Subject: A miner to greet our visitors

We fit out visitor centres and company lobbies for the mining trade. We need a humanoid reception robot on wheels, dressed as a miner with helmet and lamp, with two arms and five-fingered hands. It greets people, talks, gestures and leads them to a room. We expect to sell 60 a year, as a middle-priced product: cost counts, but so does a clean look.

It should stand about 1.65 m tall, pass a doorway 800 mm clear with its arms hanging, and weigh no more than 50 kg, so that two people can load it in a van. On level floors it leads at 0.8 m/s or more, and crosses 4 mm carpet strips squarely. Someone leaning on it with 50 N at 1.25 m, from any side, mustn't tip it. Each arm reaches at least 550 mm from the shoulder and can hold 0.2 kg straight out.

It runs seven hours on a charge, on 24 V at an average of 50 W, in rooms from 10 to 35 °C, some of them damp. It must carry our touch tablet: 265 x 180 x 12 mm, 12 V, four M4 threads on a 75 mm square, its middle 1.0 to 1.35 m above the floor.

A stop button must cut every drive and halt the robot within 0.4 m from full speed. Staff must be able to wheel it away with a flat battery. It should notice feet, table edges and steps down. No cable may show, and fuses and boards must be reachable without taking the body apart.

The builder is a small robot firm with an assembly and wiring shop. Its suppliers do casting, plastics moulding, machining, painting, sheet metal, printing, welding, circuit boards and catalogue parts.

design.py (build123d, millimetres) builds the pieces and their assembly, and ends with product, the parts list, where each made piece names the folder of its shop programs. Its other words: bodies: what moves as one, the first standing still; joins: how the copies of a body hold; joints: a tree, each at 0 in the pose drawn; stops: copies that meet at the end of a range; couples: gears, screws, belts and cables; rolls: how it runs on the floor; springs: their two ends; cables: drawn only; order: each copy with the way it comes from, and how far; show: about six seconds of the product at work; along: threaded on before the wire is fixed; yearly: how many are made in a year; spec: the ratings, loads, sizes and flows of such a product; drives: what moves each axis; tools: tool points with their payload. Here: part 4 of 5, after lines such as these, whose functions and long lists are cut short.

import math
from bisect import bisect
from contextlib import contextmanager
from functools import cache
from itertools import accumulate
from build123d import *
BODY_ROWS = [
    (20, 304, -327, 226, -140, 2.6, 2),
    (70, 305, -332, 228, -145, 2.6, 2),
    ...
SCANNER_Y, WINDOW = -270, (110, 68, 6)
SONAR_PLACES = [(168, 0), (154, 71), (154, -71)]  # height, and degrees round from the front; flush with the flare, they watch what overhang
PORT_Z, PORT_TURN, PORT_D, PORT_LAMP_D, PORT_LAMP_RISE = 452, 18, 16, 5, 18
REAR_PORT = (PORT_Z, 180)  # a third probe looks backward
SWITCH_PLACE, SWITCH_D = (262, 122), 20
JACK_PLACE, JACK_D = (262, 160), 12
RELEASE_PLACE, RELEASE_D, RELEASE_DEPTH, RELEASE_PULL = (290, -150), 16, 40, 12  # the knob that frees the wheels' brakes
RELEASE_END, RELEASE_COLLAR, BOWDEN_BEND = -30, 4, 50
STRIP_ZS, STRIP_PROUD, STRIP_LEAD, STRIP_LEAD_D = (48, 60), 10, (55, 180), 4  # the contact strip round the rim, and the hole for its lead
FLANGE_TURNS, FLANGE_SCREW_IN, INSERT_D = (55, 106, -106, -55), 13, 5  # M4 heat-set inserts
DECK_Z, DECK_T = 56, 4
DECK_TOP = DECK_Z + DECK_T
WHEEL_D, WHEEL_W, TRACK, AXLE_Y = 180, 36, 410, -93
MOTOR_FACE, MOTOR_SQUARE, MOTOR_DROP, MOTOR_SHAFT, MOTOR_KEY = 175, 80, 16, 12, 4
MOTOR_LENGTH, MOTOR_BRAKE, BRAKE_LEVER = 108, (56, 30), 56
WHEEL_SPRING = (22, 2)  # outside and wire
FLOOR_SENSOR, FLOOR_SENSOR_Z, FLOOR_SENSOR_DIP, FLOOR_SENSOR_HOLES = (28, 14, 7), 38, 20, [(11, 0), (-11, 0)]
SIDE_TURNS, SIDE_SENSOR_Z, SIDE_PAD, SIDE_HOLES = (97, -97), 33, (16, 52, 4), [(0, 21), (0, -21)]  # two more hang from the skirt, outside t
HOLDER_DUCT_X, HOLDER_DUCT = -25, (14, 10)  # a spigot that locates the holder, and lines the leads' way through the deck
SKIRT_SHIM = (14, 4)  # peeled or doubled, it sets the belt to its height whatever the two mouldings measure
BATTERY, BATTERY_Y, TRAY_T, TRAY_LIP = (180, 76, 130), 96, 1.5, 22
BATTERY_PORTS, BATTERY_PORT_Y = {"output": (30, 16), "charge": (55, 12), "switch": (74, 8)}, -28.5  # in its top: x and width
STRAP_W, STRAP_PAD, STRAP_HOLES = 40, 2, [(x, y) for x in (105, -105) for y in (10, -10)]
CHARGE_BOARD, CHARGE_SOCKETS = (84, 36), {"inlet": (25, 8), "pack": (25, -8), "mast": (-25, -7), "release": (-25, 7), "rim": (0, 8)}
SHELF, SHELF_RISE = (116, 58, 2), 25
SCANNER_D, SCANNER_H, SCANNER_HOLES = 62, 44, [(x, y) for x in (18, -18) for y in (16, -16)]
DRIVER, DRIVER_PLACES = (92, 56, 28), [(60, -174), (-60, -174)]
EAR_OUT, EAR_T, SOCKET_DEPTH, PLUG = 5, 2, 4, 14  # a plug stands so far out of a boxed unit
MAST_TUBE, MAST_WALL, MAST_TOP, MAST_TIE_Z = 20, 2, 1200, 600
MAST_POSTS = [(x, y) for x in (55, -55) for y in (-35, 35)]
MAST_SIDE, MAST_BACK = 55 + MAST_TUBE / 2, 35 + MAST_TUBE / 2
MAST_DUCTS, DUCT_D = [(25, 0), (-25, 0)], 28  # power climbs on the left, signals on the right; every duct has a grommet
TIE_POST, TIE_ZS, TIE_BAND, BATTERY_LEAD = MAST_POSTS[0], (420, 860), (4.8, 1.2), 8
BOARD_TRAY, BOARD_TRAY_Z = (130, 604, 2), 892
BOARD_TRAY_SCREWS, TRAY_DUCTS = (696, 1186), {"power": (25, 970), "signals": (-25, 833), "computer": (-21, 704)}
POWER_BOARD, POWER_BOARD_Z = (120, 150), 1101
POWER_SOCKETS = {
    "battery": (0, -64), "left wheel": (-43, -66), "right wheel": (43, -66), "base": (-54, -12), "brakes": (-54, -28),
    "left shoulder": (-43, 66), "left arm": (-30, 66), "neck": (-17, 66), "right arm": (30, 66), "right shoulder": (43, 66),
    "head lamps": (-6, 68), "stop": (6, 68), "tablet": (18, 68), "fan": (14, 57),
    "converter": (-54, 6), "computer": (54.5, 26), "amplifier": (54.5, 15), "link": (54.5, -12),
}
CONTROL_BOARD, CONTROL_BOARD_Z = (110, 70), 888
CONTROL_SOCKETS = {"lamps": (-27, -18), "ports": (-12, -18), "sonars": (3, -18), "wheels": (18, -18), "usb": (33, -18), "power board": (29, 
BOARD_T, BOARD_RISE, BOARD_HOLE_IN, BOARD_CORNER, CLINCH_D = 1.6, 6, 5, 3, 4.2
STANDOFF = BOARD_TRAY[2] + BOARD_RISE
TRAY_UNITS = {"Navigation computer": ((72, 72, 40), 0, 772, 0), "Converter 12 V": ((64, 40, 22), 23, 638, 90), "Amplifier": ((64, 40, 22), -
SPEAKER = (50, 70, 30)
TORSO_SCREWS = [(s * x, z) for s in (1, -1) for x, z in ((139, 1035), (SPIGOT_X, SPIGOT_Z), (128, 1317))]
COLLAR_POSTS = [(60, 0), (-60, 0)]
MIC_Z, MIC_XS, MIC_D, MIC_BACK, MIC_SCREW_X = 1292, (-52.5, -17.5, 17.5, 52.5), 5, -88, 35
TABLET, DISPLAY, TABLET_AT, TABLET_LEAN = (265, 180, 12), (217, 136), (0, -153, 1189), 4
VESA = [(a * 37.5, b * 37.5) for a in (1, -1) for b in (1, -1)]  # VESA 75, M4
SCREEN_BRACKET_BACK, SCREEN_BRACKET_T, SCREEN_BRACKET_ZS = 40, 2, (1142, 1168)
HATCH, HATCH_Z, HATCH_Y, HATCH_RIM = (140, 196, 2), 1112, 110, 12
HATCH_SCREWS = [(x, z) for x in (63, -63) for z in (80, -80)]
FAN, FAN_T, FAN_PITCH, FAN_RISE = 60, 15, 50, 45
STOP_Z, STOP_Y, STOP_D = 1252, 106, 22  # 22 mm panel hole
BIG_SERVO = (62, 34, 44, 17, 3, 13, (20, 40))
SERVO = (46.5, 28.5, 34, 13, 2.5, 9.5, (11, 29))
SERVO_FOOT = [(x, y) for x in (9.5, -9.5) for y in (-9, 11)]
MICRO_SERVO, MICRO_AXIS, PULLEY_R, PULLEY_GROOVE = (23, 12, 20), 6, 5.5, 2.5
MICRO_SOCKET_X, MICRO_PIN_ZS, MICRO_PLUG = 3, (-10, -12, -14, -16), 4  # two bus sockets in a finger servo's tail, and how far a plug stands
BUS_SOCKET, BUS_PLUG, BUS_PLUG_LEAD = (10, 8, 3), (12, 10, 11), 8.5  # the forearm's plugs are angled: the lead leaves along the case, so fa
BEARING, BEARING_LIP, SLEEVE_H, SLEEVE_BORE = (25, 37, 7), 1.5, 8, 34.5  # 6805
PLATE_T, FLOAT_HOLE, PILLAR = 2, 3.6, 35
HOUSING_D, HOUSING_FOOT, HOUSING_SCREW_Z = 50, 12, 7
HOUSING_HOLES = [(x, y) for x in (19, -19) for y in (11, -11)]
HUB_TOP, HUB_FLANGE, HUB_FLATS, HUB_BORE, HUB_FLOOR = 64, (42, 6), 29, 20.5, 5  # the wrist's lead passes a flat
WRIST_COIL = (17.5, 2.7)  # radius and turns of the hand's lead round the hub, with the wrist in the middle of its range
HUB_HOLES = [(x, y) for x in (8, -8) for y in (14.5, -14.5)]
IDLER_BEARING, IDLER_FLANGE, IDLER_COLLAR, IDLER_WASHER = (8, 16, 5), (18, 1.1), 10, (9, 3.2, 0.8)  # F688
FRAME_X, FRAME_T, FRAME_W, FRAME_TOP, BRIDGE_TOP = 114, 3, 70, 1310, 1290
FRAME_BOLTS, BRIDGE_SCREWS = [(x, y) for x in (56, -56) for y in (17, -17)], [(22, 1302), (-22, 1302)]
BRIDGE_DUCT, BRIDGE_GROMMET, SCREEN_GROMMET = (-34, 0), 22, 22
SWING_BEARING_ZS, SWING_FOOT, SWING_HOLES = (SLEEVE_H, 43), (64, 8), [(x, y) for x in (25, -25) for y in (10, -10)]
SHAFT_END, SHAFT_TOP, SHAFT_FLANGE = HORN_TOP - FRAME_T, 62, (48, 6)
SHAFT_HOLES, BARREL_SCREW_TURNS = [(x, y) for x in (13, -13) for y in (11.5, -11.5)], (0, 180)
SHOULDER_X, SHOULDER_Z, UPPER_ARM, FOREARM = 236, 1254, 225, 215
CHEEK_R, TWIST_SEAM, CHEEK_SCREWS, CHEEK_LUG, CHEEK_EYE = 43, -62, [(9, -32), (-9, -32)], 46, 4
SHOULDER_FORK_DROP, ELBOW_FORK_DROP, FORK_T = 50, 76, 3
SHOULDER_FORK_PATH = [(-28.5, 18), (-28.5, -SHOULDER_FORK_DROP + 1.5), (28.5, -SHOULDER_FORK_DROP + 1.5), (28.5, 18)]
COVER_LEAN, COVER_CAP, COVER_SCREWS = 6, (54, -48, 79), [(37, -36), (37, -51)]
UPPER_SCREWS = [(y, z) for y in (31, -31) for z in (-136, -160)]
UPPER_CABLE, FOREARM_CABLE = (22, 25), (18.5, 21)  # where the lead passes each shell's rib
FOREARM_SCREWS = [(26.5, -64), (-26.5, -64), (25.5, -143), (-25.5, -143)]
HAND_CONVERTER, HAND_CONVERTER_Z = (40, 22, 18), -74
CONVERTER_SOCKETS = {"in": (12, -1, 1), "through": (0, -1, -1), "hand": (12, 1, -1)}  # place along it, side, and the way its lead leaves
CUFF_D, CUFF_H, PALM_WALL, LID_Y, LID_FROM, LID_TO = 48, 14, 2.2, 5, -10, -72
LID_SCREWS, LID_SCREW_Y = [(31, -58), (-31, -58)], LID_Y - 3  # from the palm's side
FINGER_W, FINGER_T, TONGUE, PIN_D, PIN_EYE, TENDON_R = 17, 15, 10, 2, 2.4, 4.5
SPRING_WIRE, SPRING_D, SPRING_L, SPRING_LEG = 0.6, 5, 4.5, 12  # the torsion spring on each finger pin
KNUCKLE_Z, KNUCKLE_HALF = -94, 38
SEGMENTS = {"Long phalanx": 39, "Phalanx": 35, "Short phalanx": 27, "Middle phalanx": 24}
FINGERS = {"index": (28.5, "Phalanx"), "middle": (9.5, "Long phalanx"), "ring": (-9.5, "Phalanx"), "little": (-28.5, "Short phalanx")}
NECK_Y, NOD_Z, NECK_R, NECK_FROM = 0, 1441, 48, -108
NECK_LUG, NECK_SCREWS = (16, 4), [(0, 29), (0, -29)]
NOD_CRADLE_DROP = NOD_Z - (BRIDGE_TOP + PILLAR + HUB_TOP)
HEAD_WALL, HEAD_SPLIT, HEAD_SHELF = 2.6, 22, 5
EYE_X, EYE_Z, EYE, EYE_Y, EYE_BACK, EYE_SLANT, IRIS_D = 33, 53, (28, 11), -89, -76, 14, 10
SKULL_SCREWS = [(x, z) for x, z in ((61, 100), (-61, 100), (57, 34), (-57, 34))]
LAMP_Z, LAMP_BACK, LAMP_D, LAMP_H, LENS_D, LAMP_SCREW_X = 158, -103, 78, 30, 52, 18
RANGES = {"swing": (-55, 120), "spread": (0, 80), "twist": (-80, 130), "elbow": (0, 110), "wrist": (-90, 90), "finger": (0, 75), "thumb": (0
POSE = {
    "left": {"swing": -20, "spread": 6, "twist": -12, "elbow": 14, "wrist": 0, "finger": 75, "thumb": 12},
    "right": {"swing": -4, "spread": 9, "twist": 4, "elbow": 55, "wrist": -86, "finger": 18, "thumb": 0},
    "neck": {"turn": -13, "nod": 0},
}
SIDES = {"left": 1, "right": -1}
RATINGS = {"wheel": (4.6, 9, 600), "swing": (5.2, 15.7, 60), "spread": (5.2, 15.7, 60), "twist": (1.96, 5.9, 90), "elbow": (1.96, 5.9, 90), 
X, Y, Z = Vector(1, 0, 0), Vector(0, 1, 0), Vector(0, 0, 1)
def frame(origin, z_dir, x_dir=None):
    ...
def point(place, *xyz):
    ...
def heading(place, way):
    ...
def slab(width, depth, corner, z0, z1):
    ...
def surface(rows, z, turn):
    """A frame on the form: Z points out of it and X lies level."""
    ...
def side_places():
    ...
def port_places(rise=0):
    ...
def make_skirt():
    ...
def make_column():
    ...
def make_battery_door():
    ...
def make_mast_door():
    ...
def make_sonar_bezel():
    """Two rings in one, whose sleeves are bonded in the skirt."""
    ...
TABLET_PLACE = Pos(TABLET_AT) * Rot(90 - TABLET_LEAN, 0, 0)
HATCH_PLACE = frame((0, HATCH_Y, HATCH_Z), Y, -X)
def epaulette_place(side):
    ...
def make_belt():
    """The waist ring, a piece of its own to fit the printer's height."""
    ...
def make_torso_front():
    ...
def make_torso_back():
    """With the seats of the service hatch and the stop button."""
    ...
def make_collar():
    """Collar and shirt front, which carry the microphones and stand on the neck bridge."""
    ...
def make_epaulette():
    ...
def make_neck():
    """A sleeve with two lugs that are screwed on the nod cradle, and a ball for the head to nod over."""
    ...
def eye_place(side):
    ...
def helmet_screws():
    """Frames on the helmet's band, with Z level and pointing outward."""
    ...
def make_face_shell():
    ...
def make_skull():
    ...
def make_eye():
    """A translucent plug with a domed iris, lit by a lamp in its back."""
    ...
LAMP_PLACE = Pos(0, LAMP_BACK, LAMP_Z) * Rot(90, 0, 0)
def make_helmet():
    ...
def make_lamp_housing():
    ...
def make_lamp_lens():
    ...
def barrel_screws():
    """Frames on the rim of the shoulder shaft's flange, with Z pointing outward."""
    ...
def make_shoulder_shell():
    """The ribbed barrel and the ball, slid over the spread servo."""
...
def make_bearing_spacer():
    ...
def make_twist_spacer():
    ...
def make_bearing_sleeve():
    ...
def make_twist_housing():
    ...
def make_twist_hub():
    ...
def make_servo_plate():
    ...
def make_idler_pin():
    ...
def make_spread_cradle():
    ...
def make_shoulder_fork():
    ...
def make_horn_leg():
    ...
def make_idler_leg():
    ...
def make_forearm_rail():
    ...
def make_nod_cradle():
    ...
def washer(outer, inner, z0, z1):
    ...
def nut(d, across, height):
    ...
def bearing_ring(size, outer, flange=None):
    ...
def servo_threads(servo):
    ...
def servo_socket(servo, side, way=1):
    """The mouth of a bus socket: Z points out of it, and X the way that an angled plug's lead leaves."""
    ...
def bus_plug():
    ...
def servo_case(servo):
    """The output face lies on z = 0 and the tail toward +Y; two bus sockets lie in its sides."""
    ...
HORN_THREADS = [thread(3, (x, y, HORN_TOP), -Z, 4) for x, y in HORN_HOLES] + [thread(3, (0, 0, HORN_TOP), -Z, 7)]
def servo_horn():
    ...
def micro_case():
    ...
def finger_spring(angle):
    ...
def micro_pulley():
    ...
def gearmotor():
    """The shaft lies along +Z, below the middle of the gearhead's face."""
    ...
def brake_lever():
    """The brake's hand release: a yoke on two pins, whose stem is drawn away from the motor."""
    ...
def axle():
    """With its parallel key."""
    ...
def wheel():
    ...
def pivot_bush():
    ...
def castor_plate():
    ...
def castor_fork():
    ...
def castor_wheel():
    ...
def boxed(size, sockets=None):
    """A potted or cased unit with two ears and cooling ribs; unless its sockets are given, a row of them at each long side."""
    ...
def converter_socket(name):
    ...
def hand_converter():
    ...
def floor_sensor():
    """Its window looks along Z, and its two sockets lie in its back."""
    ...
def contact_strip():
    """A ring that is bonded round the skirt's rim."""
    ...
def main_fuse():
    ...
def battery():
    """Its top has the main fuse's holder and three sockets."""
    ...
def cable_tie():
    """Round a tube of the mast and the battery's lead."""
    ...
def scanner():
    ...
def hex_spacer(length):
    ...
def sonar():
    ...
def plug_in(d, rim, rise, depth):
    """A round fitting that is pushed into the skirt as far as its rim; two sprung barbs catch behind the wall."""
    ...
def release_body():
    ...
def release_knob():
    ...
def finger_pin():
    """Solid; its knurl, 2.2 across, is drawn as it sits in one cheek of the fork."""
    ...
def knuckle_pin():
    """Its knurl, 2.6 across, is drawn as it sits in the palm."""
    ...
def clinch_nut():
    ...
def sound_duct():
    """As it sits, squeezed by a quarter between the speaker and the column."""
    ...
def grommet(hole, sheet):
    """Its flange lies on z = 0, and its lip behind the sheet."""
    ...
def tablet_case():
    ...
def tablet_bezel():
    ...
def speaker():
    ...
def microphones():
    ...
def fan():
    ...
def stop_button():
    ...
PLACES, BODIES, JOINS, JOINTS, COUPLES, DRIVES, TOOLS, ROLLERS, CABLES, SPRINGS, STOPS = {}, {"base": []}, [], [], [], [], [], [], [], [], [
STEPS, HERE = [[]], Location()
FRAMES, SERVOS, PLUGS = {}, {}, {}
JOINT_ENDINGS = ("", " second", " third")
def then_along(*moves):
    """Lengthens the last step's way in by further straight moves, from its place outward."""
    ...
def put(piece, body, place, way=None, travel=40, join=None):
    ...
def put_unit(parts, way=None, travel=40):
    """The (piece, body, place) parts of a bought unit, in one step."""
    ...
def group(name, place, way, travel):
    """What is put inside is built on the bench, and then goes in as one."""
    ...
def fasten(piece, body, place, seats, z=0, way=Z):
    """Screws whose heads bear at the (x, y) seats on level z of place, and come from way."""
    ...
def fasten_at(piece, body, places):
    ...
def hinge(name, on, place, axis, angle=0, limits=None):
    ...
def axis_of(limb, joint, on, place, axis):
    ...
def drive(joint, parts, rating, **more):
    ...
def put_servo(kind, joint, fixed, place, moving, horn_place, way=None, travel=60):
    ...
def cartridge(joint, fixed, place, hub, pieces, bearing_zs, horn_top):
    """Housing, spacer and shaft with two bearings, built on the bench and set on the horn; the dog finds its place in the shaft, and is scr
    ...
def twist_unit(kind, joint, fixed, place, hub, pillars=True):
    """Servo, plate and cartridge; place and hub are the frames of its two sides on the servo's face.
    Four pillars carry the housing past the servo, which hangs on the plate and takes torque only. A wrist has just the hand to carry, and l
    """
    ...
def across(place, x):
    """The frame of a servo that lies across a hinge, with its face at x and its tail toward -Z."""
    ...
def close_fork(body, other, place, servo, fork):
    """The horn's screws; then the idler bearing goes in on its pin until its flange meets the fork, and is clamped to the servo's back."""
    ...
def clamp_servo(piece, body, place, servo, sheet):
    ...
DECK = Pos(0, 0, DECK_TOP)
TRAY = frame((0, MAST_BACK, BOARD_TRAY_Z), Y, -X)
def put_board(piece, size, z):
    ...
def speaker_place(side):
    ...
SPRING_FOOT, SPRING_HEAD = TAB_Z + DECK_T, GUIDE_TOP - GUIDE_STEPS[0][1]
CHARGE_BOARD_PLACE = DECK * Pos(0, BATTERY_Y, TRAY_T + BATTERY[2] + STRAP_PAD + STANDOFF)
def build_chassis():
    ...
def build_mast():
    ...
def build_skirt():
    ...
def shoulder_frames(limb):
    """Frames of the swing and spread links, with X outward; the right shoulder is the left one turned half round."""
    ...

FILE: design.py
def swing_shaft_place(swing):
    return swing * frame((FRAME_X - SHOULDER_X, 0, 0), X, -Y)


def build_shoulders(shoulders):
    with group("shoulder frame", HERE, Z, 30):
        put("Shoulder frame", "base", HERE)
        for limb, side in SIDES.items():
            joint, place, shaft_place = f"{limb} swing", swing_place(side), swing_shaft_place(shoulders[limb][0])
            inside = Pos(0, 0, -FRAME_T)
            put_servo("Shoulder", joint, "base", place * inside, joint, shaft_place * inside, -Z, 15)
            fasten("ISO10642 M3x8", "base", place, servo_holes(BIG_SERVO))
            cartridge(joint, "base", place, shaft_place, ("Swing housing", "Bearing spacer", "Swing shaft"), SWING_BEARING_ZS, SHAFT_END)
            fasten("ISO4762 M4x10", "base", place, SWING_HOLES, -FRAME_T, -Z)
    fasten("ISO4762 M4x8", "base", HERE, FRAME_BOLTS, MAST_TOP + FRAME_T)


def build_neck():
    turn = axis_of("neck", "turn", "base", Pos(0, NECK_Y, NOD_Z), Z)
    nod = axis_of("neck", "nod", "neck turn", turn, X)
    with group("neck bridge", HERE, Z, 40):
        put("Neck bridge", "base", HERE)
        put("Bridge grommet", "base", Pos(*BRIDGE_DUCT, BRIDGE_TOP), Z, 10)
        with group("neck drive", HERE, Z, 30):
            twist_unit("Wrist", "neck turn", "base", NECK_SERVO_PLACE, turn * Pos(0, 0, BRIDGE_TOP + PILLAR - NOD_Z))
        fasten("ISO4762 M3x8", "base", NECK_SERVO_PLACE, HOUSING_HOLES, -PILLAR - FRAME_T, -Z)
        with group("collar", HERE, Z, 140):
            put("Collar", "base", HERE)
            board = frame((0, MIC_BACK, MIC_Z), -Y, X)
            put("Microphone board", "base", board, -Z, 12)
            fasten("TAPPING 2.2x6.5", "base", board, [(MIC_SCREW_X, 0), (-MIC_SCREW_X, 0)], -BOARD_T, -Z)
        fasten("TAPPING 3.5x13", "base", HERE, COLLAR_POSTS, BRIDGE_TOP - FRAME_T, -Z)
    fasten_at("ISO7380 M3x6", "base", [frame((s * FRAME_X, y, z), X * s) for s in (1, -1) for y, z in BRIDGE_SCREWS])
    with group("nod cradle", turn, Z, 70):
        cradle = put("Nod cradle", "neck turn", turn)
        for x, y in NECK_SCREWS:
            put("CLINCH M3", "neck turn", turn * frame((x, y, -NOD_CRADLE_DROP), -Z), Z, 10, (cradle, "press"))
    fasten("ISO4762 M3x8", "neck turn", turn, HUB_HOLES, PLATE_T - NOD_CRADLE_DROP)
    face = across(turn, SERVO[2] / 2)
    put_servo("Wrist", "neck nod", "neck turn", face, "neck nod", across(nod, SERVO[2] / 2), -Y, 60)
    clamp_servo("ISO7380 M2.5x8", "neck turn", face, SERVO, PLATE_T)
    put("Horn leg", "neck nod", nod, X, 30)
    close_fork("neck nod", "neck turn", nod, SERVO, put("Idler leg", "neck nod", nod, -X, 30))
    put("Neck", "neck turn", turn, Z, 200)
    fasten("ISO7380 M3x8", "neck turn", turn, NECK_SCREWS, PLATE_T + NECK_LUG[1] - NOD_CRADLE_DROP)


def build_head():
    body, head = "neck nod", FRAMES["neck nod"]
    with group("face", head, -Y, 140):
        face = put("Face shell", body, head)
        for side in SIDES.values():
            eye = put("Eye", body, head * eye_place(side), -Z, 22, (face, "glue"))
            put("Eye lamp", body, head * eye_place(side) * Pos(0, 0, EYE_Y - EYE_BACK - 2.5), -Z, 12, (eye, "glue"))
    fasten("ISO4762 M3x14", body, head, HUB_HOLES, ELBOW_FORK_DROP + HEAD_SHELF)
    fasten("ISO10511 M3", body, head, HUB_HOLES, ELBOW_FORK_DROP - FORK_T, -Z)
    put("Skull", body, head, Y, 60)
    fasten("TAPPING 2.9x9.5", body, head * Pos(0, HEAD_SPLIT + 3) * Rot(90, 0, 0), SKULL_SCREWS, 0, -Z)
    with group("helmet", head, Z, 40):
        lamp, seats = head * LAMP_PLACE, [(LAMP_SCREW_X, 0), (-LAMP_SCREW_X, 0)]
        housing = put("Lamp housing", body, lamp)
        put("Helmet lamp", body, lamp * Pos(0, 0, -1), -Z, 12, (housing, "glue"))
        put("Lamp lens", body, lamp * Pos(0, 0, LAMP_H - 7), Z, 12, (housing, "glue"))
        put("Helmet", body, head, Y, 30)
        fasten("TAPPING 2.9x9.5", body, lamp, seats, -3, -Z)
        then_along(heading(head, Y) * 70, -Z * 80)
    fasten_at("TAPPING 2.9x13", body, [head * place * Pos(0, 0, -2.5) for place in helmet_screws()])


def digit_kind(name):
    return "thumb" if name == "thumb" else "finger"


def put_spring(limb, name, parent, joint, place):
    """One leg goes into the slot of what the joint sits in; the segment is pushed over the other."""
    kind, r = digit_kind(name), SPRING_D / 2
    spring = put(f"{limb.title()} {kind} spring", parent, place, -Z, 20)
    tips = point(place, 0, r, SPRING_LEG), point(place * Rot(-POSE[limb][kind], 0, 0), 0, r, -SPRING_LEG)
    SPRINGS.append({"copy": spring, "from": [parent, list(tips[0])], "to": [joint, list(tips[1])]})


def build_digit(limb, name, hand, place, segments, pulley_parts):
    """Pins a digit's segments, and couples them to the pulley.

    One line closes the digit and a spring at each joint opens it. All joints have the same spring and the same lever for the line, so they bend alike
    until a segment meets something, and the others wrap on. The pulley's ratio is the mean over the range.
    """
    kind, (parent, holder), root = digit_kind(name), hand, f"{limb} {name}"
    for k, piece in enumerate(segments):
        joint = root + JOINT_ENDINGS[k]
        posed = hinge(joint, parent, place, -X, POSE[limb][kind], RANGES[kind])
        if joint == f"{limb} thumb":
            JOINTS[-1]["after"] = {f"{limb} {finger}": -POSE[limb]["finger"] for finger in FINGERS}  # the fingers open first
        if k:
            put_spring(limb, name, parent, joint, place)
        link = put(piece, joint, posed, -Z if k else None, 22)
        if k:
            put("Finger pin", parent, place * frame((0, 0, 0), X), Z, 20, (holder, "press"))
            COUPLES.append({"follows": joint, "drive": root, "ratio": 1, "cable": True})
        parent, holder, place = joint, link, posed * Pos(0, 0, -SEGMENTS.get(piece, 0))
    shut = RANGES[kind][1]
    winding = len(segments) * take_up(shut) / PULLEY_R / math.radians(shut)
    COUPLES.append({"follows": f"{root} pulley", "drive": root, "ratio": winding * tendon_guide(SIDES[limb], name)[0], "cable": True})
    rated, peak, speed = RATINGS["digit"]
    drive(root, pulley_parts, (rated * TENDON_R / PULLEY_R, peak * TENDON_R / PULLEY_R, speed))  # the line's pull on its shortest lever


def build_hand(limb, hand):
    side, body = SIDES[limb], f"{limb} wrist"
    with group(f"{limb} hand", hand, -Z, 25):
        palm = put(f"{limb.title()} palm", body, hand)
        for name, (root, segments) in digits(side).items():
            place = hinge(f"{limb} {name} pulley", body, hand * micro_places(side)[name], Z)
            parts = put_unit([("Finger servo", body, place), ("Finger servo pulley", f"{limb} {name} pulley", place)], -Z, 40)
            put_spring(limb, name, body, f"{limb} {name}", hand * root)
            with group(f"{limb} {name}", hand * root * Rot(-POSE[limb][digit_kind(name)], 0, 0), -Z, 22):
                build_digit(limb, name, (body, palm), hand * root, segments, parts)
            if name == "thumb":
                put("Finger pin", body, hand * root * frame((0, 0, 0), X * side), Z, 22, (palm, "press"))
        put("Knuckle pin", body, hand * frame((-side * KNUCKLE_HALF, 0, KNUCKLE_Z), X * side), -Z, 80, (palm, "press"))
        put(f"{limb.title()} hand cover", body, hand, Y, 25)
        fasten("TAPPING 2.2x9.5", body, hand * Pos(0, LID_SCREW_Y) * Rot(90, 0, 0), LID_SCREWS)
    fasten_at("ISO10642 M3x8", body, [hand * frame((0, s * CUFF_D / 2, HUB_FLANGE[1] / 2), Y * s) for s in (1, -1)])
    TOOLS.append({"on": palm, "at": list(point(hand, 0, -25, -65)), "payload_kg": 0.2})


def close_forearm(body, place):
    """The back half is seated on the rails and the wrist's housing, screwed to this, and draws the front half to it."""
    put("Forearm back", body, place, Y, 60)
    fasten_at("ISO7380 M3x6", body, [place * frame((0, HOUSING_D / 2 + 2, WRIST_SCREW_Z), Y)])
    put("Forearm front", body, place, -Y, 60)
    fasten("TAPPING 2.2x9.5", body, place * frame((0, 3, 0), -Y, X), FOREARM_SCREWS, 0, -Z)


def close_upper_arm(body, place):
    put("Upper arm A", body, place, X, 60)
    fasten_at("ISO7380 M3x8", body, [place * frame((0, HUB_FLANGE[0] / 2 + 4, UPPER_FLANGE_Z), Y)])
    put("Upper arm B", body, place, -X, 60)
    fasten("TAPPING 2.9x9.5", body, place * frame((-3, 0, 0), X, Y), UPPER_SCREWS, 0, -Z)


CONVERTER_PLACE = frame((SERVO[2] / 2, 0, HAND_CONVERTER_Z), -X, Z)


def plug_forearm(limb, converter):
    body, elbow, wrist = f"{limb} elbow", SERVOS[f"{limb} elbow"], SERVOS[f"{limb} wrist"]
    sockets = {name: (place * servo_socket(SERVO, side, way), case) for name, (_, place, _, case), side, way in (("elbow in", elbow, -1, 1), ("elbow out", elbow, 1, -1), ("wrist", wrist, -1, -1))}
    sockets |= {name: (FRAMES[body] * CONVERTER_PLACE * converter_socket(name), converter) for name in CONVERTER_SOCKETS}
    for name, (place, case) in sockets.items():
        put("Bus plug", body, place, Z, 10, (case, "press"))
        PLUGS[limb, name] = place


def build_arm(limb, swing, spread):
    side = SIDES[limb]
    a1, a2, a3, a4, a5 = (f"{limb} {joint}" for joint in ("swing", "spread", "twist", "elbow", "wrist"))
    upper = axis_of(limb, "twist", a2, FRAMES[a2], Z * -side)
    elbow = upper * Pos(0, 0, -UPPER_ARM)
    fore = axis_of(limb, "elbow", a3, elbow, -X)
    hand = axis_of(limb, "wrist", a4, fore * Pos(0, 0, -FOREARM) * Rot(0, 0, -90 * side), Z * -side)
    cradle, fork = swing_shaft_place(swing) * Pos(0, 0, SHAFT_TOP), spread * Rot(0, 0, -90)
    put("Spread cradle", a1, cradle, Z, 20)
    fasten("ISO7380 M4x8", a1, cradle, SHAFT_HOLES, FORK_T)
    face = swing * frame((0, -BIG_SERVO[2] / 2, 0), -Y, Z)
    put_servo("Shoulder", a2, a1, face, a2, across(fork, BIG_SERVO[2] / 2), -Y, 50)
    clamp_servo("ISO7380 M3x8", a1, face, BIG_SERVO, FORK_T)
    put("Shoulder shell", a1, swing, X, 110)
    fasten_at("ISO7380 M3x8", a1, [swing * place * Pos(0, 0, 3.5) for place in barrel_screws()])
    with group(f"{limb} arm", spread, -Z, 70):
        twist = spread * frame((0, 0, -SHOULDER_FORK_DROP - PILLAR), -Z, -Y)
        twist_unit("Arm", a3, a2, twist, upper * frame((0, 0, -SHOULDER_FORK_DROP - PILLAR), -Z, -X))
        shoulder_fork = put("Shoulder fork", a2, fork, Z, 15)
        fasten("ISO4762 M3x8", a2, twist, HOUSING_HOLES, -PILLAR - FORK_T, -Z)
        idler_leg = put("Idler leg", a3, elbow, -Z, 15)
        put("Horn leg", a3, elbow, -Z, 15)
        fasten("ISO4762 M3x8", a3, elbow, HUB_HOLES, ELBOW_FORK_DROP - FORK_T, -Z)
        with group(f"{limb} forearm", elbow, -Z, 65):
            wrist = fore * frame((0, 0, HUB_TOP - FOREARM), -Z, -X)
            twist_unit("Wrist", a5, a4, wrist, hand * frame((0, 0, HUB_TOP), -Z, -X), pillars=False)
            for turn in (0, 180):
                put("Forearm rail", a4, fore * Rot(0, 0, turn), Z, 15)
            fasten("ISO7380 M2.5x8", a4, wrist, SERVO_FOOT, -SERVO[2] - PLATE_T, -Z)
            converter = put("Hand converter", a4, fore * CONVERTER_PLACE, Y, 40)
            fasten("ISO7380 M3x10", a4, fore * CONVERTER_PLACE, ears(HAND_CONVERTER), -PLATE_T, -Z)
            fasten("ISO10511 M3", a4, fore * CONVERTER_PLACE, ears(HAND_CONVERTER), EAR_T)
            then_along(heading(fore, Y) * 40)
            put_servo("Arm", a4, a4, across(fore, SERVO[2] / 2), a3, across(elbow, SERVO[2] / 2), -Y, 40)
            clamp_servo("ISO7380 M2.5x8", a4, across(fore, SERVO[2] / 2), SERVO, PLATE_T)
            plug_forearm(limb, converter)
            close_forearm(a4, fore)
        close_fork(a3, a4, elbow, SERVO, idler_leg)
        build_hand(limb, hand)
        close_upper_arm(a3, upper)
    close_fork(a2, a1, fork, BIG_SERVO, shoulder_fork)
    for piece, way in (("Cheek A", 1), ("Cheek B", -1)):
        put(piece, a2, spread, Y * way, 50)
        fasten_at("ISO7380 M3x6", a2, [spread * frame((x, way * (SHOULDER_FORK_PATH[-1][0] + FORK_T / 2 + 3), z), Y * way) for x, z in CHEEK_SCREWS])
    put("Shoulder cover", a2, spread, X, 50)
    fasten_at("TAPPING 2.2x9.5", a2, [spread * frame((x, s * (CHEEK_LUG + 3), z), Y * s) for x, z in COVER_SCREWS for s in (1, -1)])


def build_torso():
    front = put("Torso front", "base", HERE, -Y, 150)
    put_unit([(piece, "base", TABLET_PLACE) for piece in ("Tablet", "Tablet bezel", "Tablet display")], Z, 20)
    fasten("ISO4762 M4x35", "base", SCREEN_BRACKET_PLACE, VESA, -SCREEN_BRACKET_T, -Z)
    put_board("Power board", POWER_BOARD, POWER_BOARD_Z)
    with group("back", HERE, Y, 150):
        put("Torso back", "base", HERE)
        stop = frame((0, STOP_Y, STOP_Z), Y)
        put("Stop button", "base", stop, Z, 50)
        put("Stop button nut", "base", stop * frame((0, 0, -4), -Z), Z, 45)
    fasten("TAPPING 3.5x16", "base", Pos(0, 6) * Rot(90, 0, 0), TORSO_SCREWS, 0, -Z)
    with group("hatch", HERE, Y, 30):
        put("Hatch", "base", HATCH_PLACE)
        put("Fan", "base", HATCH_PLACE * Pos(0, FAN_RISE), -Z, 10)
        fasten("ISO7380 M4x25", "base", HATCH_PLACE, fan_holes(), HATCH[2])
        put("Fan guard", "base", HATCH_PLACE * frame((0, FAN_RISE, -FAN_T), -Z, X), Z, 15)
        fasten("ISO10511 M4", "base", HATCH_PLACE, fan_holes(), -FAN_T - 1.6, -Z)
    fasten("TAPPING 2.9x9.5", "base", HATCH_PLACE, HATCH_SCREWS, HATCH[2])
    for side in SIDES.values():
        put("Epaulette", "base", epaulette_place(side), Z, 15, (front, "glue"))


def build_robot():
    shoulders = {limb: shoulder_frames(limb) for limb in SIDES}
    build_chassis()
    build_mast()
    build_skirt()
    put("Screen bracket", "base", SCREEN_BRACKET_PLACE, Z, 40)
    put("Screen grommet", "base", SCREEN_BRACKET_PLACE, Z, 10)
    fasten_at("ISO7380 M4x22", "base", [frame((s * (MAST_SIDE + SCREEN_BRACKET_T), MAST_POSTS[0][1], z), X * s) for s in (1, -1) for z in SCREEN_BRACKET_ZS])
    build_shoulders(shoulders)
    build_neck()
    for limb in SIDES:
        build_arm(limb, *shoulders[limb])
    build_torso()
    build_head()


# ---------------------------------------------------------------- Cables and tendons
POWER, SIGNAL, PLUS, TENDON = "black rubber", "grey rubber", "red plastic", "white plastic"
BOARD_FACE = MAST_BACK + BOARD_TRAY[2] + BOARD_RISE + BOARD_T
LEAD = 4  # of the servo bus


def at(body, place, *corners):
    return [(body, point(place, *corner)) for corner in corners]


def fixed(*corners):
    return at("base", HERE, *corners)


def cable(d, finish, corners, widest=None):
    """Straight runs through (body, point) corners, with the widest bends that fit between them, up to that radius."""
    spots = [p for _, p in corners]
    runs = [b - a for a, b in zip(spots, spots[1:])]
    ways = [run.normalized() for run in runs]
    halves = [0, *[math.tan(math.radians(a.get_angle(b)) / 2) for a, b in zip(ways, ways[1:])], 0]
    room = [run.length / max(a + b, 0.001) for run, a, b in zip(runs, halves, halves[1:])]
    marks = [(corners[0][0], spots[0], ways[0])]
    for (body, p), a, b, half, before, after in zip(corners[1:], ways, ways[1:], halves[1:], room, room[1:]):
        radius = min(before, after, widest or 4.5 * d)
        bulge = (b - a).normalized() * radius * (math.hypot(1, half) - 1) if half > 0.01 else Vector()
        marks += [(body, p - a * radius * half, a), (body, p + bulge, (a + b).normalized()), (body, p + b * radius * half, b)]
    marks.append((corners[-1][0], spots[-1], ways[-1]))
    apart = [mark for mark, after in zip(marks[1:], marks[2:]) if min((mark[1] - p).length for p in (spots[0], after[1])) > d / 4]
    CABLES.append({"d": d, "finish": finish, "through": [[body, list(p), list(way)] for body, p, way in (marks[0], *apart, marks[-1])]})


def wire_pair(corners):
    """A red and a black wire side by side, mitred at each corner."""
    ways = [(b - a).normalized() for (_, a), (_, b) in zip(corners, corners[1:])]
    shifts = [(X - ways[-1] * ways[-1].X).normalized() * 0.7]
    for way, before in zip(ways[::-1], [*ways[-2::-1], ways[0]]):
        shifts.insert(0, shifts[0] - way * shifts[0].dot(way + before) / way.dot(way + before))
    for finish, side in ((PLUS, 1), (POWER, -1)):
        cable(1.2, finish, [(body, p + shift * side) for (body, p), shift in zip(corners, shifts)])


def from_board(name, level):
    """A plug on the power or control board, and the corner behind it."""
    sockets, middle = (POWER_SOCKETS, POWER_BOARD_Z) if name in POWER_SOCKETS else (CONTROL_SOCKETS, CONTROL_BOARD_Z)
    x, rise = sockets[name]
    return fixed((-x, BOARD_FACE, middle + rise), (-x, level, middle + rise))


def from_box(body, place, size, x, way, d):
    """A socket in one long side of a boxed unit, and the corner that leaves room for its plug and a bend."""
    return at(body, place, *[(x, way * (size[1] / 2 + out), 10) for out in (-SOCKET_DEPTH, PLUG + 3 * d)])


def from_unit(piece, x, way, d):
    return from_box("base", TRAY * unit_place(piece), TRAY_UNITS[piece][0], x, way, d)


def from_driver(side, x, way, d):
    return from_box("base", DECK * Pos(*DRIVER_PLACES[side < 0]), DRIVER, side * x, way, d)


def beside(corners, **moved):
    """The corners, and then the last one again, with some of its coordinates changed."""
    body, p = corners[-1]
    return [*corners, (body, Vector(moved.get("x", p.X), moved.get("y", p.Y), moved.get("z", p.Z)))]


def lane(turn):
    return X.rotate(Axis.Z, turn) * 7


def in_duct(duct, turn, *heights):
    x, y, _ = Vector(MAST_DUCTS[duct]) + lane(turn)
    return fixed(*[(x, y, z) for z in heights])


def in_tray(duct, turn, *depths):
    x, z, _ = Vector(TRAY_DUCTS[duct]) + lane(turn)
    return fixed(*[(x, y, z) for y in depths])


def under_computer(x, turn, y):
    """From a socket in the computer's underside, and forward through the tray."""
    socket = from_unit("Navigation computer", x, -1, 0)[:1]
    return socket + in_tray("computer", turn, socket[0][1].Y, y)


def from_servo(joint, side):
    """A plug in one side of a servo, and the corner before it."""
    body, place, servo, _ = SERVOS[joint]
    return at(body, place * servo_socket(servo, side), *[(0, 0, out - BUS_SOCKET[2]) for out in (0, 3.6 * LEAD)])


def coil(bodies, place, radius, zs, start, end, turns):
    """An open coil about Z of place, from the angle start to that of the point end, with at least so many turns; they are negative for a clockwise one.

    Its first half lies with the first body, the rest with the second.
    """
    x, y, _ = point(place.inverse(), *end[1])
    way = math.copysign(1, turns)
    sweep = 360 * abs(turns) + (way * (math.degrees(math.atan2(y, x)) - start) - 360 * abs(turns)) % 360
    count = round(sweep / 45)
    corner = lambda k: (X * radius / math.cos(math.radians(sweep / count / 2))).rotate(Axis.Z, start + way * sweep * k / count) + Z * (zs[0] + (zs[1] - zs[0]) * k / (count - 1))
    return [(bodies[2 * k >= count], point(place, *corner(k))) for k in range(count)]

def wire_base():
    switch, jack = surface(BODY_ROWS, *SWITCH_PLACE), surface(BODY_ROWS, *JACK_PLACE)
    pack = lambda name, rise: at("base", DECK * Pos(BATTERY_PORTS[name][0], BATTERY_Y + BATTERY_PORT_Y, TRAY_T + BATTERY[2]), (0, 0, rise), (0, 0, -6))
    tied = lambda *heights: fixed(*[(TIE_POST[0] - (MAST_TUBE + BATTERY_LEAD) / 2, TIE_POST[1], z) for z in heights])
    down = lambda name, level, entry, y, turn: from_board(name, level) + in_tray("power", entry, level, y) + in_duct(0, turn, 680, 520)
    along_tube = tied(TIE_ZS[1] - 50) + in_duct(0, 300, 660, 550) + tied(TIE_ZS[0] + 40, TIE_ZS[0] - 50)
    cable(BATTERY_LEAD, POWER, from_board("battery", 98) + in_tray("power", 90, 98, 14) + tied(TIE_ZS[1] + 70) + along_tube + pack("output", 80))
    wire_pair(at("base", switch, (0, 0, -21.6), (0, 0, -46)) + pack("switch", 26))
    on_strap = lambda name, rise: at("base", CHARGE_BOARD_PLACE * Pos(*CHARGE_SOCKETS[name], BOARD_T), (0, 0, rise), (0, 0, 0))
    cable(4, POWER, at("base", jack, (0, 0, -17.8), (0, 0, -40)) + on_strap("inlet", 28))
    cable(4, POWER, on_strap("pack", 30)[::-1] + pack("charge", 42))
    cable(4, SIGNAL, beside(from_board("base", 78), x=50, z=1000) + in_tray("power", 340, 74, 24) + in_duct(0, 60, 680, 520) + fixed((30, 20, 340)) + on_strap("mast", 50))
    cable(3, POWER, beside(from_board("brakes", 72), x=52, z=1010) + in_tray("power", 30, 70, 16) + in_duct(0, 15, 680, 520) + fixed((30, -14, 300)) + beside(from_driver(1, -29, 1, 3), z=150)[::-1])
    cable(3, POWER, [corner for side in (-1, 1) for corner in beside(from_driver(side, -29, -1, 3)[:1], y=-234)[::-side]])
    release = FRAMES["brake release"] * Pos(0, 0, -RELEASE_DEPTH)
    lever = lambda limb, *outs: at(f"{limb} brake lever", FRAMES[f"{limb} brake lever"], *[(0, BRAKE_LEVER, out) for out in outs])
    bowden = at("base", release, (0, 0, 0), (0, 0, -26)) + fixed((-112, 30, 215)) + lever("right", 60, 1.5)
    cable(5, POWER, bowden, BOWDEN_BEND)  # the sheath pushes one lever
    cable(1.5, "steel", at("brake release", FRAMES["brake release"], (0, 0, RELEASE_END)) + bowden + lever("left", 1.5), BOWDEN_BEND)  # the wire in it pulls the other
    wire_pair(at("base", release, (0, -5, 0), (0, -5, -9)) + on_strap("release", 24))
    cable(3, SIGNAL, at("base", surface(BODY_ROWS, *STRIP_LEAD), (0, 0, 0), (0, 0, -22)) + fixed((0, 198, 130), (0, 160, 215)) + on_strap("rim", 28))
    for limb, side in SIDES.items():
        feed = beside(from_driver(side, -37, 1, 5), z=150)
        cable(5, POWER, down(f"{limb} wheel", 80, 225 + 40 * side, 12 - 8 * side, 165 + 35 * side) + fixed((side * 8 + 6, -14, 300)) + feed[::-1])
        motor = at(f"{limb} suspension", HERE, *[(side * (MOTOR_FACE - 60), y, WHEEL_D / 2 + MOTOR_DROP) for y in (-185, AXLE_Y - 34)])
        cable(5, POWER, beside(from_driver(side, 16, -1, 5), x=side * (MOTOR_FACE - 60)) + motor)
    inside = lambda name, level, entry, y, turn: from_board(name, level) + in_tray("signals", entry, level, y) + in_duct(1, turn, 680, 540)
    cable(4, SIGNAL, inside("wheels", 82, 210, 10, 180) + fixed((-36, -10, 260)) + beside(from_driver(-1, -29, 1, 4), z=150)[::-1])
    cable(4, SIGNAL, from_driver(-1, -38, -1, 4) + from_driver(1, -38, -1, 4)[::-1])
    scanner_z = DECK_TOP + SHELF_RISE + SHELF[2] + 5
    to_scanner = in_duct(1, 120, 640, 520) + fixed((-6, -20, 300), (0, -150, scanner_z), (0, SCANNER_Y + SCANNER_D / 2 - 4, scanner_z))
    cable(4, SIGNAL, under_computer(14, 0, 16) + to_scanner)
    front, left, right = (surface(BODY_ROWS, *place) for place in SONAR_PLACES)
    sonar = lambda place, x: at("base", place, (x, 0, -12.5), (x, 0, -21))
    cable(3, SIGNAL, inside("sonars", 78, 120, 4, 240) + fixed((-28, -6, 300), (-26, -90, 200), (-190, -170, 152)) + sonar(right, -8)[::-1])
    for side, place in ((-1, right), (1, left)):
        cable(3, SIGNAL, sonar(place, -side * 8) + fixed((side * 170, -192, 154), (side * 16, -226, 154)) + sonar(front, side * 8)[::-1])
    floor = lambda k, s, z: at("base", holder_places()[k] * SENSOR_SEAT, (s * 2, 0, BUS_SOCKET[2])) + at("base", holder_places()[k], *[(HOLDER_DUCT_X, s * 2, rise) for rise in (FLOOR_SENSOR_Z + 9, z)])
    cable(3, SIGNAL, inside("floor", 86, 280, 22, 60) + fixed((-20, 10, 300), (-125, 10, 165), (-125, 150, 72)) + floor(3, 1, 72)[::-1])
    aside = lambda k, s, z: at("base", side_places()[k] * SIDE_SEAT, (s * 2, 0, BUS_SOCKET[2])) + at("base", side_places()[k], *[(HOLDER_DUCT_X, s * 2, rise) for rise in (SIDE_SENSOR_Z + 9, z)])
    cable(3, SIGNAL, floor(3, -1, 78) + fixed((-120, 144, 78), (-120, 20, 78), (-90, -40, 190), (-90, -140, 190), (-90, -195, 95), (-95, -250, 86), (-235, -228, 86)) + aside(1, -1, 86)[::-1])
    cable(3, SIGNAL, aside(1, 1, 72) + fixed((-235, -225, 72)) + floor(0, -1, 72)[::-1])
    for k in (0, 1):
        cable(3, SIGNAL, floor(k, 1, 72) + floor(k + 1, -1, 72)[::-1])
    cable(3, SIGNAL, floor(2, 1, 72) + fixed((235, -225, 72)) + aside(0, -1, 72)[::-1])
    second, first = port_places()
    port = lambda place, x: at("base", place, (x, 0, -13.7), (x, 0, -26))
    cable(3, SIGNAL, inside("ports", 78, 30, 0, 300) + beside(port(first, -1.8), z=489)[::-1])
    cable(3, SIGNAL, port(first, 1.8) + port(second, -1.8)[::-1])
    cable(3, SIGNAL, port(second, 1.8) + fixed((0, -36, PORT_Z)) + port(surface(BODY_ROWS, *REAR_PORT), 0)[::-1])
    second, first = port_places(PORT_LAMP_RISE)
    legs = lambda place, y: at("base", place, (0, y, -11.9), (0, y, -19))
    wire_pair(inside("lamps", 72, 340, 16, 0) + beside(legs(first, 0.65), z=511)[::-1])
    wire_pair(legs(first, -0.65) + legs(second, 0)[::-1])


def from_tablet(x, y, length):
    return at("base", TABLET_PLACE, (3.6 * x, 3.6 * y, 4 - TABLET[2]), (3.6 * x, 3.6 * y, -SCREEN_BRACKET_BACK - length))


def wire_torso():
    down_the_edge = lambda name, level, x, y: beside(from_board(name, level), z=1020) + fixed((x, y, 950), (x, y, 720))
    cable(4, POWER, down_the_edge("converter", 84, 69, 57) + from_unit("Converter 12 V", 0, 1, 4)[::-1])
    cable(3, POWER, down_the_edge("amplifier", 82, -69, 64) + from_unit("Amplifier", -20, 1, 3)[::-1])
    cable(4, POWER, down_the_edge("computer", 92, -62, 76)[:-1] + fixed((-62, 70, 850)) + beside(from_unit("Navigation computer", 4, 1, 4), x=-30, y=66, z=846)[::-1])
    cable(4, SIGNAL, beside(from_board("link", 76), z=1020) + from_board("power board", 80)[::-1])
    cable(4, SIGNAL, from_board("usb", 94) + beside(from_unit("Navigation computer", -16, 1, 4), y=94)[::-1])
    cable(5, SIGNAL, from_tablet(-1, -1, 38) + fixed((-18, -30, 1100), (-36, 22, 900), (-36, 22, 780)) + under_computer(27, 200, 24)[::-1])
    speaker_plug = lambda side: at("base", speaker_place(side), (0, -70, 15), (0, 3 - SPEAKER[1] / 2, 15))
    wire_pair(from_unit("Amplifier", 0, 1, 3) + fixed((-82, 20, 670)) + speaker_plug(-1))
    wire_pair(beside(beside(from_unit("Amplifier", 20, 1, 3), y=80), x=82) + fixed((82, 20, 660)) + speaker_plug(1))
    cable(3, SIGNAL, from_tablet(1, -1, 38) + fixed((8, -20, 1100)) + in_tray("computer", 280, 30, 80) + beside(from_unit("Amplifier", -10, 1, 3), y=80)[::-1])
    cable(4, SIGNAL, from_tablet(-1, 1, 30) + fixed((0, -68, MIC_Z), (0, MIC_BACK + BOARD_T, MIC_Z)))
    cable(4, POWER, beside(from_board("tablet", 78), z=1232) + fixed((0, -72, 1232)) + from_tablet(1, 1, 34)[::-1])
    wire_pair(beside(from_board("fan", 72), z=1112) + fixed((-18, HATCH_Y - 8, 1112), (-18, HATCH_Y - 8, HATCH_Z + FAN_RISE - FAN / 2)))
    wire_pair(beside(from_board("stop", 78), z=1216) + fixed((0, 48, 1224), (0, 48, STOP_Z), (0, STOP_Y - 42, STOP_Z)))


def over_the_cap(name, z):
    """Up behind the mast from the power board's top row."""
    return beside(from_board(name, 80), z=z)


def wire_neck():
    turn, head, bodies = FRAMES["neck turn"], FRAMES["neck nod"], ("base", "neck turn")
    rising = lambda y, z, top: fixed((BRIDGE_DUCT[0], y, z), (BRIDGE_DUCT[0], y, top))
    feed = from_servo("neck turn", -1)
    cable(LEAD, POWER, over_the_cap("neck", 1240) + rising(3, 1240, feed[0][1].Z) + beside(feed, x=-28)[::-1])
    axis = Pos(0, NECK_Y, NOD_Z)
    to_nod = at("neck turn", turn, (-15, 28, -62), (-13, 28, -30)) + from_servo("neck nod", -1)[::-1]
    cable(LEAD, POWER, from_servo("neck turn", 1) + fixed((-26, -26, 1310)) + coil(bodies, axis, 30, (-108, -74), 175, to_nod[0], -1.5) + to_nod)
    split = at("neck nod", head, (0, -30, 34))
    to_lamps = at("neck turn", turn, (18, -33, -62), (13, -30, -24)) + at("neck nod", head, (0, -26, 14)) + split
    cable(2.4, SIGNAL, over_the_cap("head lamps", 1228) + rising(-4, 1228, 1300) + fixed((-40, -2, 1318)) + coil(bodies, axis, 38, (-104, -72), 150, to_lamps[0], -1.5) + to_lamps)
    eye = lambda side, leg: at("neck nod", head * eye_place(side), (leg * 1.2, 0, -34), (leg * 1.2, 0, EYE_Y - EYE_BACK - 6.5))
    helmet = lambda leg: at("neck nod", head, (28 + leg, -40, 66), (28 + leg, -40, 120)) + at("neck nod", head * LAMP_PLACE, (leg * 1.2, 0, -30), (leg * 1.2, 0, -5))
    for finish, corners in ((PLUS, split + eye(-1, -1)), (PLUS, eye(-1, 1)[::-1] + eye(1, -1)), (PLUS, eye(1, 1)[::-1] + helmet(1)), (POWER, split + helmet(-1))):
        cable(1.2, finish, corners)


def wire_shoulder(limb):
    """Two leads lie side by side in the swing's coil: one ends at the spread servo, the other arches over it and goes on down the arm."""
    side, (a1, a2, a3) = SIDES[limb], (f"{limb} {joint}" for joint in ("swing", "spread", "twist"))
    swing, spread = (FRAMES[body] * Rot(0, 0, 90 - 90 * side) for body in (a1, a2))
    cable(LEAD, POWER, over_the_cap(f"{limb} shoulder", 1224) + fixed((side * 89, 62, SHOULDER_Z)) + from_servo(a1, -side)[:1])
    axis, below = swing_place(side), SHOULDER_Z - 30
    round_frame = beside(from_servo(a1, side)[:1], y=-46) + fixed((side * 124, -46, SHOULDER_Z - 4))
    to_spread = at(a1, swing, (-68, -15, 28), (-46, -8, 31.4)) + from_servo(a2, 1)[::-1]
    cable(LEAD, POWER, round_frame + coil(("base", a1), axis, 28, (15, 40), 90 - 40 * side, to_spread[0], 1.5 * side) + to_spread)
    under_servo = over_the_cap(f"{limb} arm", 1216) + fixed((side * 50, 10, 1216), (side * 66, -50, below), (side * 126, -50, below))
    over_servo = at(a1, swing, (-68, 17, 30), (-42, 10, 25), (8, 9, 26), (32, 0, 6)) + at(a2, spread, (25, 0, -27), (30, 0, -56), (25, 26, -68))
    cable(LEAD, POWER, under_servo + coil(("base", a1), axis, 35, (17, 44), 90 - 10 * side, over_servo[0], 1.5 * side) + over_servo + from_servo(a3, -1)[::-1])


def wire_arm(limb):
    side = SIDES[limb]
    a2, a3, a4, a5 = (f"{limb} {joint}" for joint in ("spread", "twist", "elbow", "wrist"))
    elbow, fore, hand, twist = FRAMES[a3] * Pos(0, 0, -UPPER_ARM), FRAMES[a4], FRAMES[a5], SERVOS[a3][1]
    plug = lambda name, out: at(a4, PLUGS[limb, name], *[(BUS_PLUG[0] - BUS_SOCKET[0] / 2 + k, 0, BUS_PLUG_LEAD) for k in (0, out)])
    to_elbow = at(a3, elbow, (*UPPER_CABLE, 96), (*UPPER_CABLE, 66), (31, 19, 48), (31, -1.5, 26), (31, -1.5, 0)) + plug("elbow in", 24)[::-1]
    cable(LEAD, POWER, from_servo(a3, 1) + at(a2, twist, (26, -20, -12)) + coil((a2, a3), twist, 29, (4, 36), -85, to_elbow[0], -2.2) + to_elbow)
    cable(LEAD, POWER, plug("elbow out", 12.5) + at(a4, fore, (-19.5, -22, -19)) + plug("in", 12)[::-1])
    cable(LEAD, POWER, plug("through", 7) + at(a4, fore, (23, -20.5, -100)) + plug("wrist", 7)[::-1])
    micro = lambda name, s, z, out: at(a5, hand * micro_places(side)[name], *[(s * side * MICRO_SOCKET_X, MICRO_SERVO[0] - MICRO_AXIS + k, z) for k in (-BUS_SOCKET[2], MICRO_PLUG + out)])
    wrist, flat = SERVOS[a5][1], -side * (HUB_FLATS / 2 + 3)
    past_housing = at(a4, fore, (*FOREARM_CABLE, -108), (*FOREARM_CABLE, -172))
    into_palm = at(a5, hand, (flat, side * 7, 1), (flat, side * 4, -8))
    radius, turns = WRIST_COIL
    posed = radius * turns / (turns + side * POSE[limb]["wrist"] / 360)
    cable(LEAD, POWER, plug("hand", 9) + past_housing + at(a4, wrist, (-23, 10, 40)) + coil((a4, a5), wrist, posed, (43, 54), 215, into_palm[0], turns - 0.5) + into_palm)
    chain = list(FINGERS)[::-1]
    for finish, z in zip((POWER, PLUS, SIGNAL, SIGNAL), MICRO_PIN_ZS):
        cable(1.2, finish, into_palm[1:] + micro("thumb", 1, z, 8.5)[::-1])
        cable(1.2, finish, micro("thumb", -1, z, 14) + micro(chain[0], -1, z, 0)[:1])
        for first, second in zip(chain, chain[1:]):
            cable(1.2, finish, micro(first, 1, z, 3.7) + micro(second, -1, z, 3.7)[::-1])


def string_digit(limb, name):
    """A braided line, knotted in the fingertip and to the pulley; the springs keep it taut."""
    hand, root, (_, segments) = f"{limb} wrist", f"{limb} {name}", digits(SIDES[limb])[name]
    sense, leaving, guide = tendon_guide(SIDES[limb], name)
    r, angle = sense * PULLEY_R, POSE[limb][digit_kind(name)]
    line = at(f"{root} pulley", FRAMES[hand] * leaving, (0, -r, 0), (-0.42 * PULLEY_R, -r, 0), (-PULLEY_R, -0.42 * r, 0), (-PULLEY_R, 0.42 * r, 0), (-0.42 * PULLEY_R, r, 0)) + at(hand, FRAMES[hand], guide[1])
    parent = hand
    for joint in (root + ending for ending in JOINT_ENDINGS[: len(segments)]):
        line += at(parent, FRAMES[joint] * Rot(angle, 0, 0), (0, -TENDON_R, REACH)) + at(joint, FRAMES[joint], (0, -TENDON_R, -REACH))
        parent = joint
    cable(0.6, TENDON, line + at(parent, FRAMES[parent], (0, -TENDON_R, -17)))


def build_cables():
    wire_base()
    wire_torso()
    wire_neck()
    for limb, side in SIDES.items():
        wire_shoulder(limb)
        wire_arm(limb)
        for name in digits(side):
            string_digit(limb, name)


def copies(piece, shape):
    return [place * shape for place in PLACES[piece]]


def made(material, finish, *names):
    return {name: {"folder": name.lower().replace(" ", "_"), "material": material, "finish": finish} for name in names}


def bought(what, finish, grams, threads=None, **more):
    return {"bought": what, "finish": finish, "grams": grams} | ({"threads": threads} if threads else {}) | more


def servo_pieces(kind, what, servo, grams):
    return {f"{kind} servo": bought(what, "black plastic", grams - 5, servo_threads(servo)), f"{kind} servo horn": bought(what, "aluminium", 5, HORN_THREADS)}


def towards(limb, **angles):
    digit_names = lambda joint: FINGERS if joint == "finger" else [joint]
    return {f"{limb} {name}": angle - POSE[limb][joint] for joint, angle in angles.items() for name in digit_names(joint)}


build_robot()
build_cables()

if __name__ == "__main__":
    assembly = Compound(children=[
        *copies("Chassis plate", make_chassis_plate()),  # Chassis plate
        *copies("Ballast plate", make_ballast_plate()),  # Ballast plate
        *copies("Left motor arm", make_left_motor_arm()),  # Left motor arm
        *copies("Right motor arm", make_right_motor_arm()),  # Right motor arm
        *copies("Pivot block", make_pivot_block()),  # Pivot block
        *copies("Pivot sleeve", make_pivot_sleeve()),  # Pivot sleeve
        *copies("Spring guide", make_spring_guide()),  # Spring guide
        *copies("Sensor holder", make_sensor_holder()),  # Sensor holder
        *copies("Scanner shelf", make_scanner_shelf()),  # Scanner shelf
        *copies("Battery tray", make_battery_tray()),  # Battery tray
        *copies("Battery strap", make_battery_strap()),  # Battery strap
        *copies("Mast foot", make_mast_foot()),  # Mast foot
        *copies("Mast tube", make_mast_tube()),  # Mast tube
        *copies("Mast tie", make_mast_tie()),  # Mast tie
        *copies("Mast cap", make_mast_cap()),  # Mast cap
        *copies("Board tray", make_board_tray()),  # Board tray
        *copies("Power board", make_power_board()),  # Power board
        *copies("Control board", make_control_board()),  # Control board
        *copies("Charge board", make_charge_board()),  # Charge board
        *copies("Skirt", make_skirt()),  # Skirt
        *copies("Sonar bezel", make_sonar_bezel()),  # Sonar bezel
        *copies("Skirt hanger", make_skirt_hanger()),  # Skirt hanger
        *copies("Side holder", make_side_holder()),  # Side holder
        *copies("Column", make_column()),  # Column
        *copies("Belt", make_belt()),  # Belt
        *copies("Battery door", make_battery_door()),  # Battery door
        *copies("Mast door", make_mast_door()),  # Mast door
        *copies("Screen bracket", make_screen_bracket()),  # Screen bracket
        *copies("Shoulder frame", make_shoulder_frame()),  # Shoulder frame
        *copies("Swing housing", make_swing_housing()),  # Swing housing
        *copies("Bearing spacer", make_bearing_spacer()),  # Bearing spacer
        *copies("Twist spacer", make_twist_spacer()),  # Twist spacer
        *copies("Bearing sleeve", make_bearing_sleeve()),  # Bearing sleeve
        *copies("Swing shaft", make_swing_shaft()),  # Swing shaft
        *copies("Drive dog", make_drive_dog()),  # Drive dog
        *copies("Neck bridge", make_neck_bridge()),  # Neck bridge
        *copies("Servo plate", make_servo_plate()),  # Servo plate
        *copies("Twist housing", make_twist_housing()),  # Twist housing
        *copies("Twist hub", make_twist_hub()),  # Twist hub
        *copies("Collar", make_collar()),  # Collar
        *copies("Nod cradle", make_nod_cradle()),  # Nod cradle
        *copies("Horn leg", make_horn_leg()),  # Horn leg
        *copies("Idler leg", make_idler_leg()),  # Idler leg
        *copies("Idler pin", make_idler_pin()),  # Idler pin
        *copies("Neck", make_neck()),  # Neck
        *copies("Spread cradle", make_spread_cradle()),  # Spread cradle
        *copies("Shoulder shell", make_shoulder_shell()),  # Shoulder shell
        *copies("Shoulder fork", make_shoulder_fork()),  # Shoulder fork
        *copies("Forearm rail", make_forearm_rail()),  # Forearm rail
        *copies("Forearm back", make_forearm_back()),  # Forearm back
        *copies("Forearm front", make_forearm_front()),  # Forearm front
        *copies("Left palm", make_left_palm()),  # Left palm
        *copies("Short phalanx", make_short_phalanx()),  # Short phalanx
        *copies("Fingertip", make_fingertip()),  # Fingertip
        *copies("Phalanx", make_phalanx()),  # Phalanx
        *copies("Middle phalanx", make_middle_phalanx()),  # Middle phalanx
        *copies("Long phalanx", make_long_phalanx()),  # Long phalanx
        *copies("Left hand cover", make_left_hand_cover()),  # Left hand cover
        *copies("Upper arm A", make_upper_arm_a()),  # Upper arm A
        *copies("Upper arm B", make_upper_arm_b()),  # Upper arm B
        *copies("Cheek A", make_cheek_a()),  # Cheek A
        *copies("Cheek B", make_cheek_b()),  # Cheek B
        *copies("Shoulder cover", make_shoulder_cover()),  # Shoulder cover
        *copies("Right palm", make_right_palm()),  # Right palm
        *copies("Right hand cover", make_right_hand_cover()),  # Right hand cover
        *copies("Torso front", make_torso_front()),  # Torso front
        *copies("Torso back", make_torso_back()),  # Torso back
        *copies("Hatch", make_hatch()),  # Hatch
        *copies("Epaulette", make_epaulette()),  # Epaulette
        *copies("Face shell", make_face_shell()),  # Face shell
        *copies("Eye", make_eye()),  # Eye
        *copies("Skull", make_skull()),  # Skull
        *copies("Lamp housing", make_lamp_housing()),  # Lamp housing
        *copies("Lamp lens", make_lamp_lens()),  # Lamp lens
        *copies("Helmet", make_helmet()),  # Helmet
        *copies("Castor plate", castor_plate()),  # Castor plate
        *copies("Castor fork", castor_fork()),  # Castor fork
        *copies("Castor wheel", castor_wheel()),  # Castor wheel
        *copies("Pivot bush", pivot_bush()),  # Pivot bush
        *copies("Wheel spring", washer(WHEEL_SPRING[0], WHEEL_SPRING[0] - 2 * WHEEL_SPRING[1], 0, SPRING_HEAD - SPRING_FOOT)),  # Wheel spring
        *copies("Floor sensor", floor_sensor()),  # Floor sensor
        *copies("Contact strip", contact_strip()),  # Contact strip
        *copies("Release body", release_body()),  # Release body
        *copies("Release knob", release_knob()),  # Release knob
        *copies("Brake lever", brake_lever()),  # Brake lever
        *copies("Gearmotor", gearmotor()),  # Gearmotor
        *copies("Gearmotor shaft", axle()),  # Gearmotor shaft
        *copies("Wheel", wheel()),  # Wheel
        *copies("Wheel washer", washer(15, 5.3, 0, 1.2)),  # Wheel washer
        *copies("Wheel driver", boxed(DRIVER)),  # Wheel driver
        *copies("Navigation computer", boxed(TRAY_UNITS["Navigation computer"][0])),  # Navigation computer
        *copies("Hex spacer", hex_spacer(SHELF_RISE)),  # Hex spacer
        *copies("Pillar", hex_spacer(PILLAR)),  # Pillar
        *copies("Laser scanner", scanner()),  # Laser scanner
        *copies("Battery", battery()),  # Battery
        *copies("Main fuse", main_fuse()),  # Main fuse
        *copies("Cable tie", cable_tie()),  # Cable tie
        *copies("Skirt shim", washer(SKIRT_SHIM[0], 4.3, 0, SKIRT_SHIM[1])),  # Skirt shim
        *copies("Battery pad", slab(160, STRAP_W, 2, 0, STRAP_PAD)),  # Battery pad
        *copies("Standoff", washer(CLINCH_D, 3, 0, STANDOFF)),  # Standoff
        *copies("CLINCH M3", clinch_nut()),  # CLINCH M3
        *copies("Converter 12 V", boxed(TRAY_UNITS["Converter 12 V"][0])),  # Converter 12 V
        *copies("Amplifier", boxed(TRAY_UNITS["Amplifier"][0])),  # Amplifier
        *copies("Hand converter", hand_converter()),  # Hand converter
        *copies("Bus plug", bus_plug()),  # Bus plug
        *copies("Speaker", speaker()),  # Speaker
        *copies("INSERT M4x4", washer(INSERT_D, 4, -4, 0)),  # INSERT M4x4
        *copies("Sonar", sonar()),  # Sonar
        *copies("Port sensor", plug_in(PORT_D, 19, 1.8, 14)),  # Port sensor
        *copies("Port lamp", plug_in(PORT_LAMP_D, 6.5, 2, 12)),  # Port lamp
        *copies("Main switch", plug_in(SWITCH_D, 23, 5, 22)),  # Main switch
        *copies("Charging socket", plug_in(JACK_D, 15, 2, 18).cut(washer(5.6, 2, -8, 3))),  # Charging socket
        *copies("Sound duct", sound_duct()),  # Sound duct
        *copies("Screen grommet", grommet(SCREEN_GROMMET, SCREEN_BRACKET_T)),  # Screen grommet
        *copies("Tie grommet", grommet(DUCT_D, DECK_T)),  # Tie grommet
        *copies("Tray grommet", grommet(DUCT_D, BOARD_TRAY[2])),  # Tray grommet
        *copies("Shoulder servo", servo_case(BIG_SERVO)),  # Shoulder servo
        *copies("Shoulder servo horn", servo_horn()),  # Shoulder servo horn
        *copies("Bridge grommet", grommet(BRIDGE_GROMMET, FRAME_T)),  # Bridge grommet
        *copies("Wrist servo", servo_case(SERVO)),  # Wrist servo
        *copies("Wrist servo horn", servo_horn()),  # Wrist servo horn
        *copies("Bearing 6805 outer ring", bearing_ring(BEARING, True)),  # Bearing 6805 outer ring
        *copies("Bearing 6805 inner ring", bearing_ring(BEARING, False)),  # Bearing 6805 inner ring
        *copies("Microphone board", microphones()),  # Microphone board
        *copies("Bearing 688 outer ring", bearing_ring(IDLER_BEARING, True, IDLER_FLANGE)),  # Bearing 688 outer ring
        *copies("Bearing 688 inner ring", bearing_ring(IDLER_BEARING, False)),  # Bearing 688 inner ring
        *copies("Idler washer", washer(*IDLER_WASHER[:2], 0, IDLER_WASHER[2])),  # Idler washer
        *copies("Arm servo", servo_case(SERVO)),  # Arm servo
        *copies("Arm servo horn", servo_horn()),  # Arm servo horn
        *copies("Finger servo", micro_case()),  # Finger servo
        *copies("Finger servo pulley", micro_pulley()),  # Finger servo pulley
        *copies("Finger pin", finger_pin()),  # Finger pin
        *copies("Left finger spring", finger_spring(POSE["left"]["finger"])),  # Left finger spring
        *copies("Left thumb spring", finger_spring(POSE["left"]["thumb"])),  # Left thumb spring
        *copies("Right finger spring", finger_spring(POSE["right"]["finger"])),  # Right finger spring
        *copies("Right thumb spring", finger_spring(POSE["right"]["thumb"])),  # Right thumb spring
        *copies("Knuckle pin", knuckle_pin()),  # Knuckle pin
        *copies("Tablet", tablet_case()),  # Tablet
        *copies("Tablet bezel", tablet_bezel()),  # Tablet bezel
        *copies("Tablet display", slab(*DISPLAY, 0.5, -1.5, 0)),  # Tablet display
        *copies("Stop button", stop_button()),  # Stop button
        *copies("Stop button nut", nut(STOP_D, 27, 5)),  # Stop button nut
        *copies("Fan", fan()),  # Fan
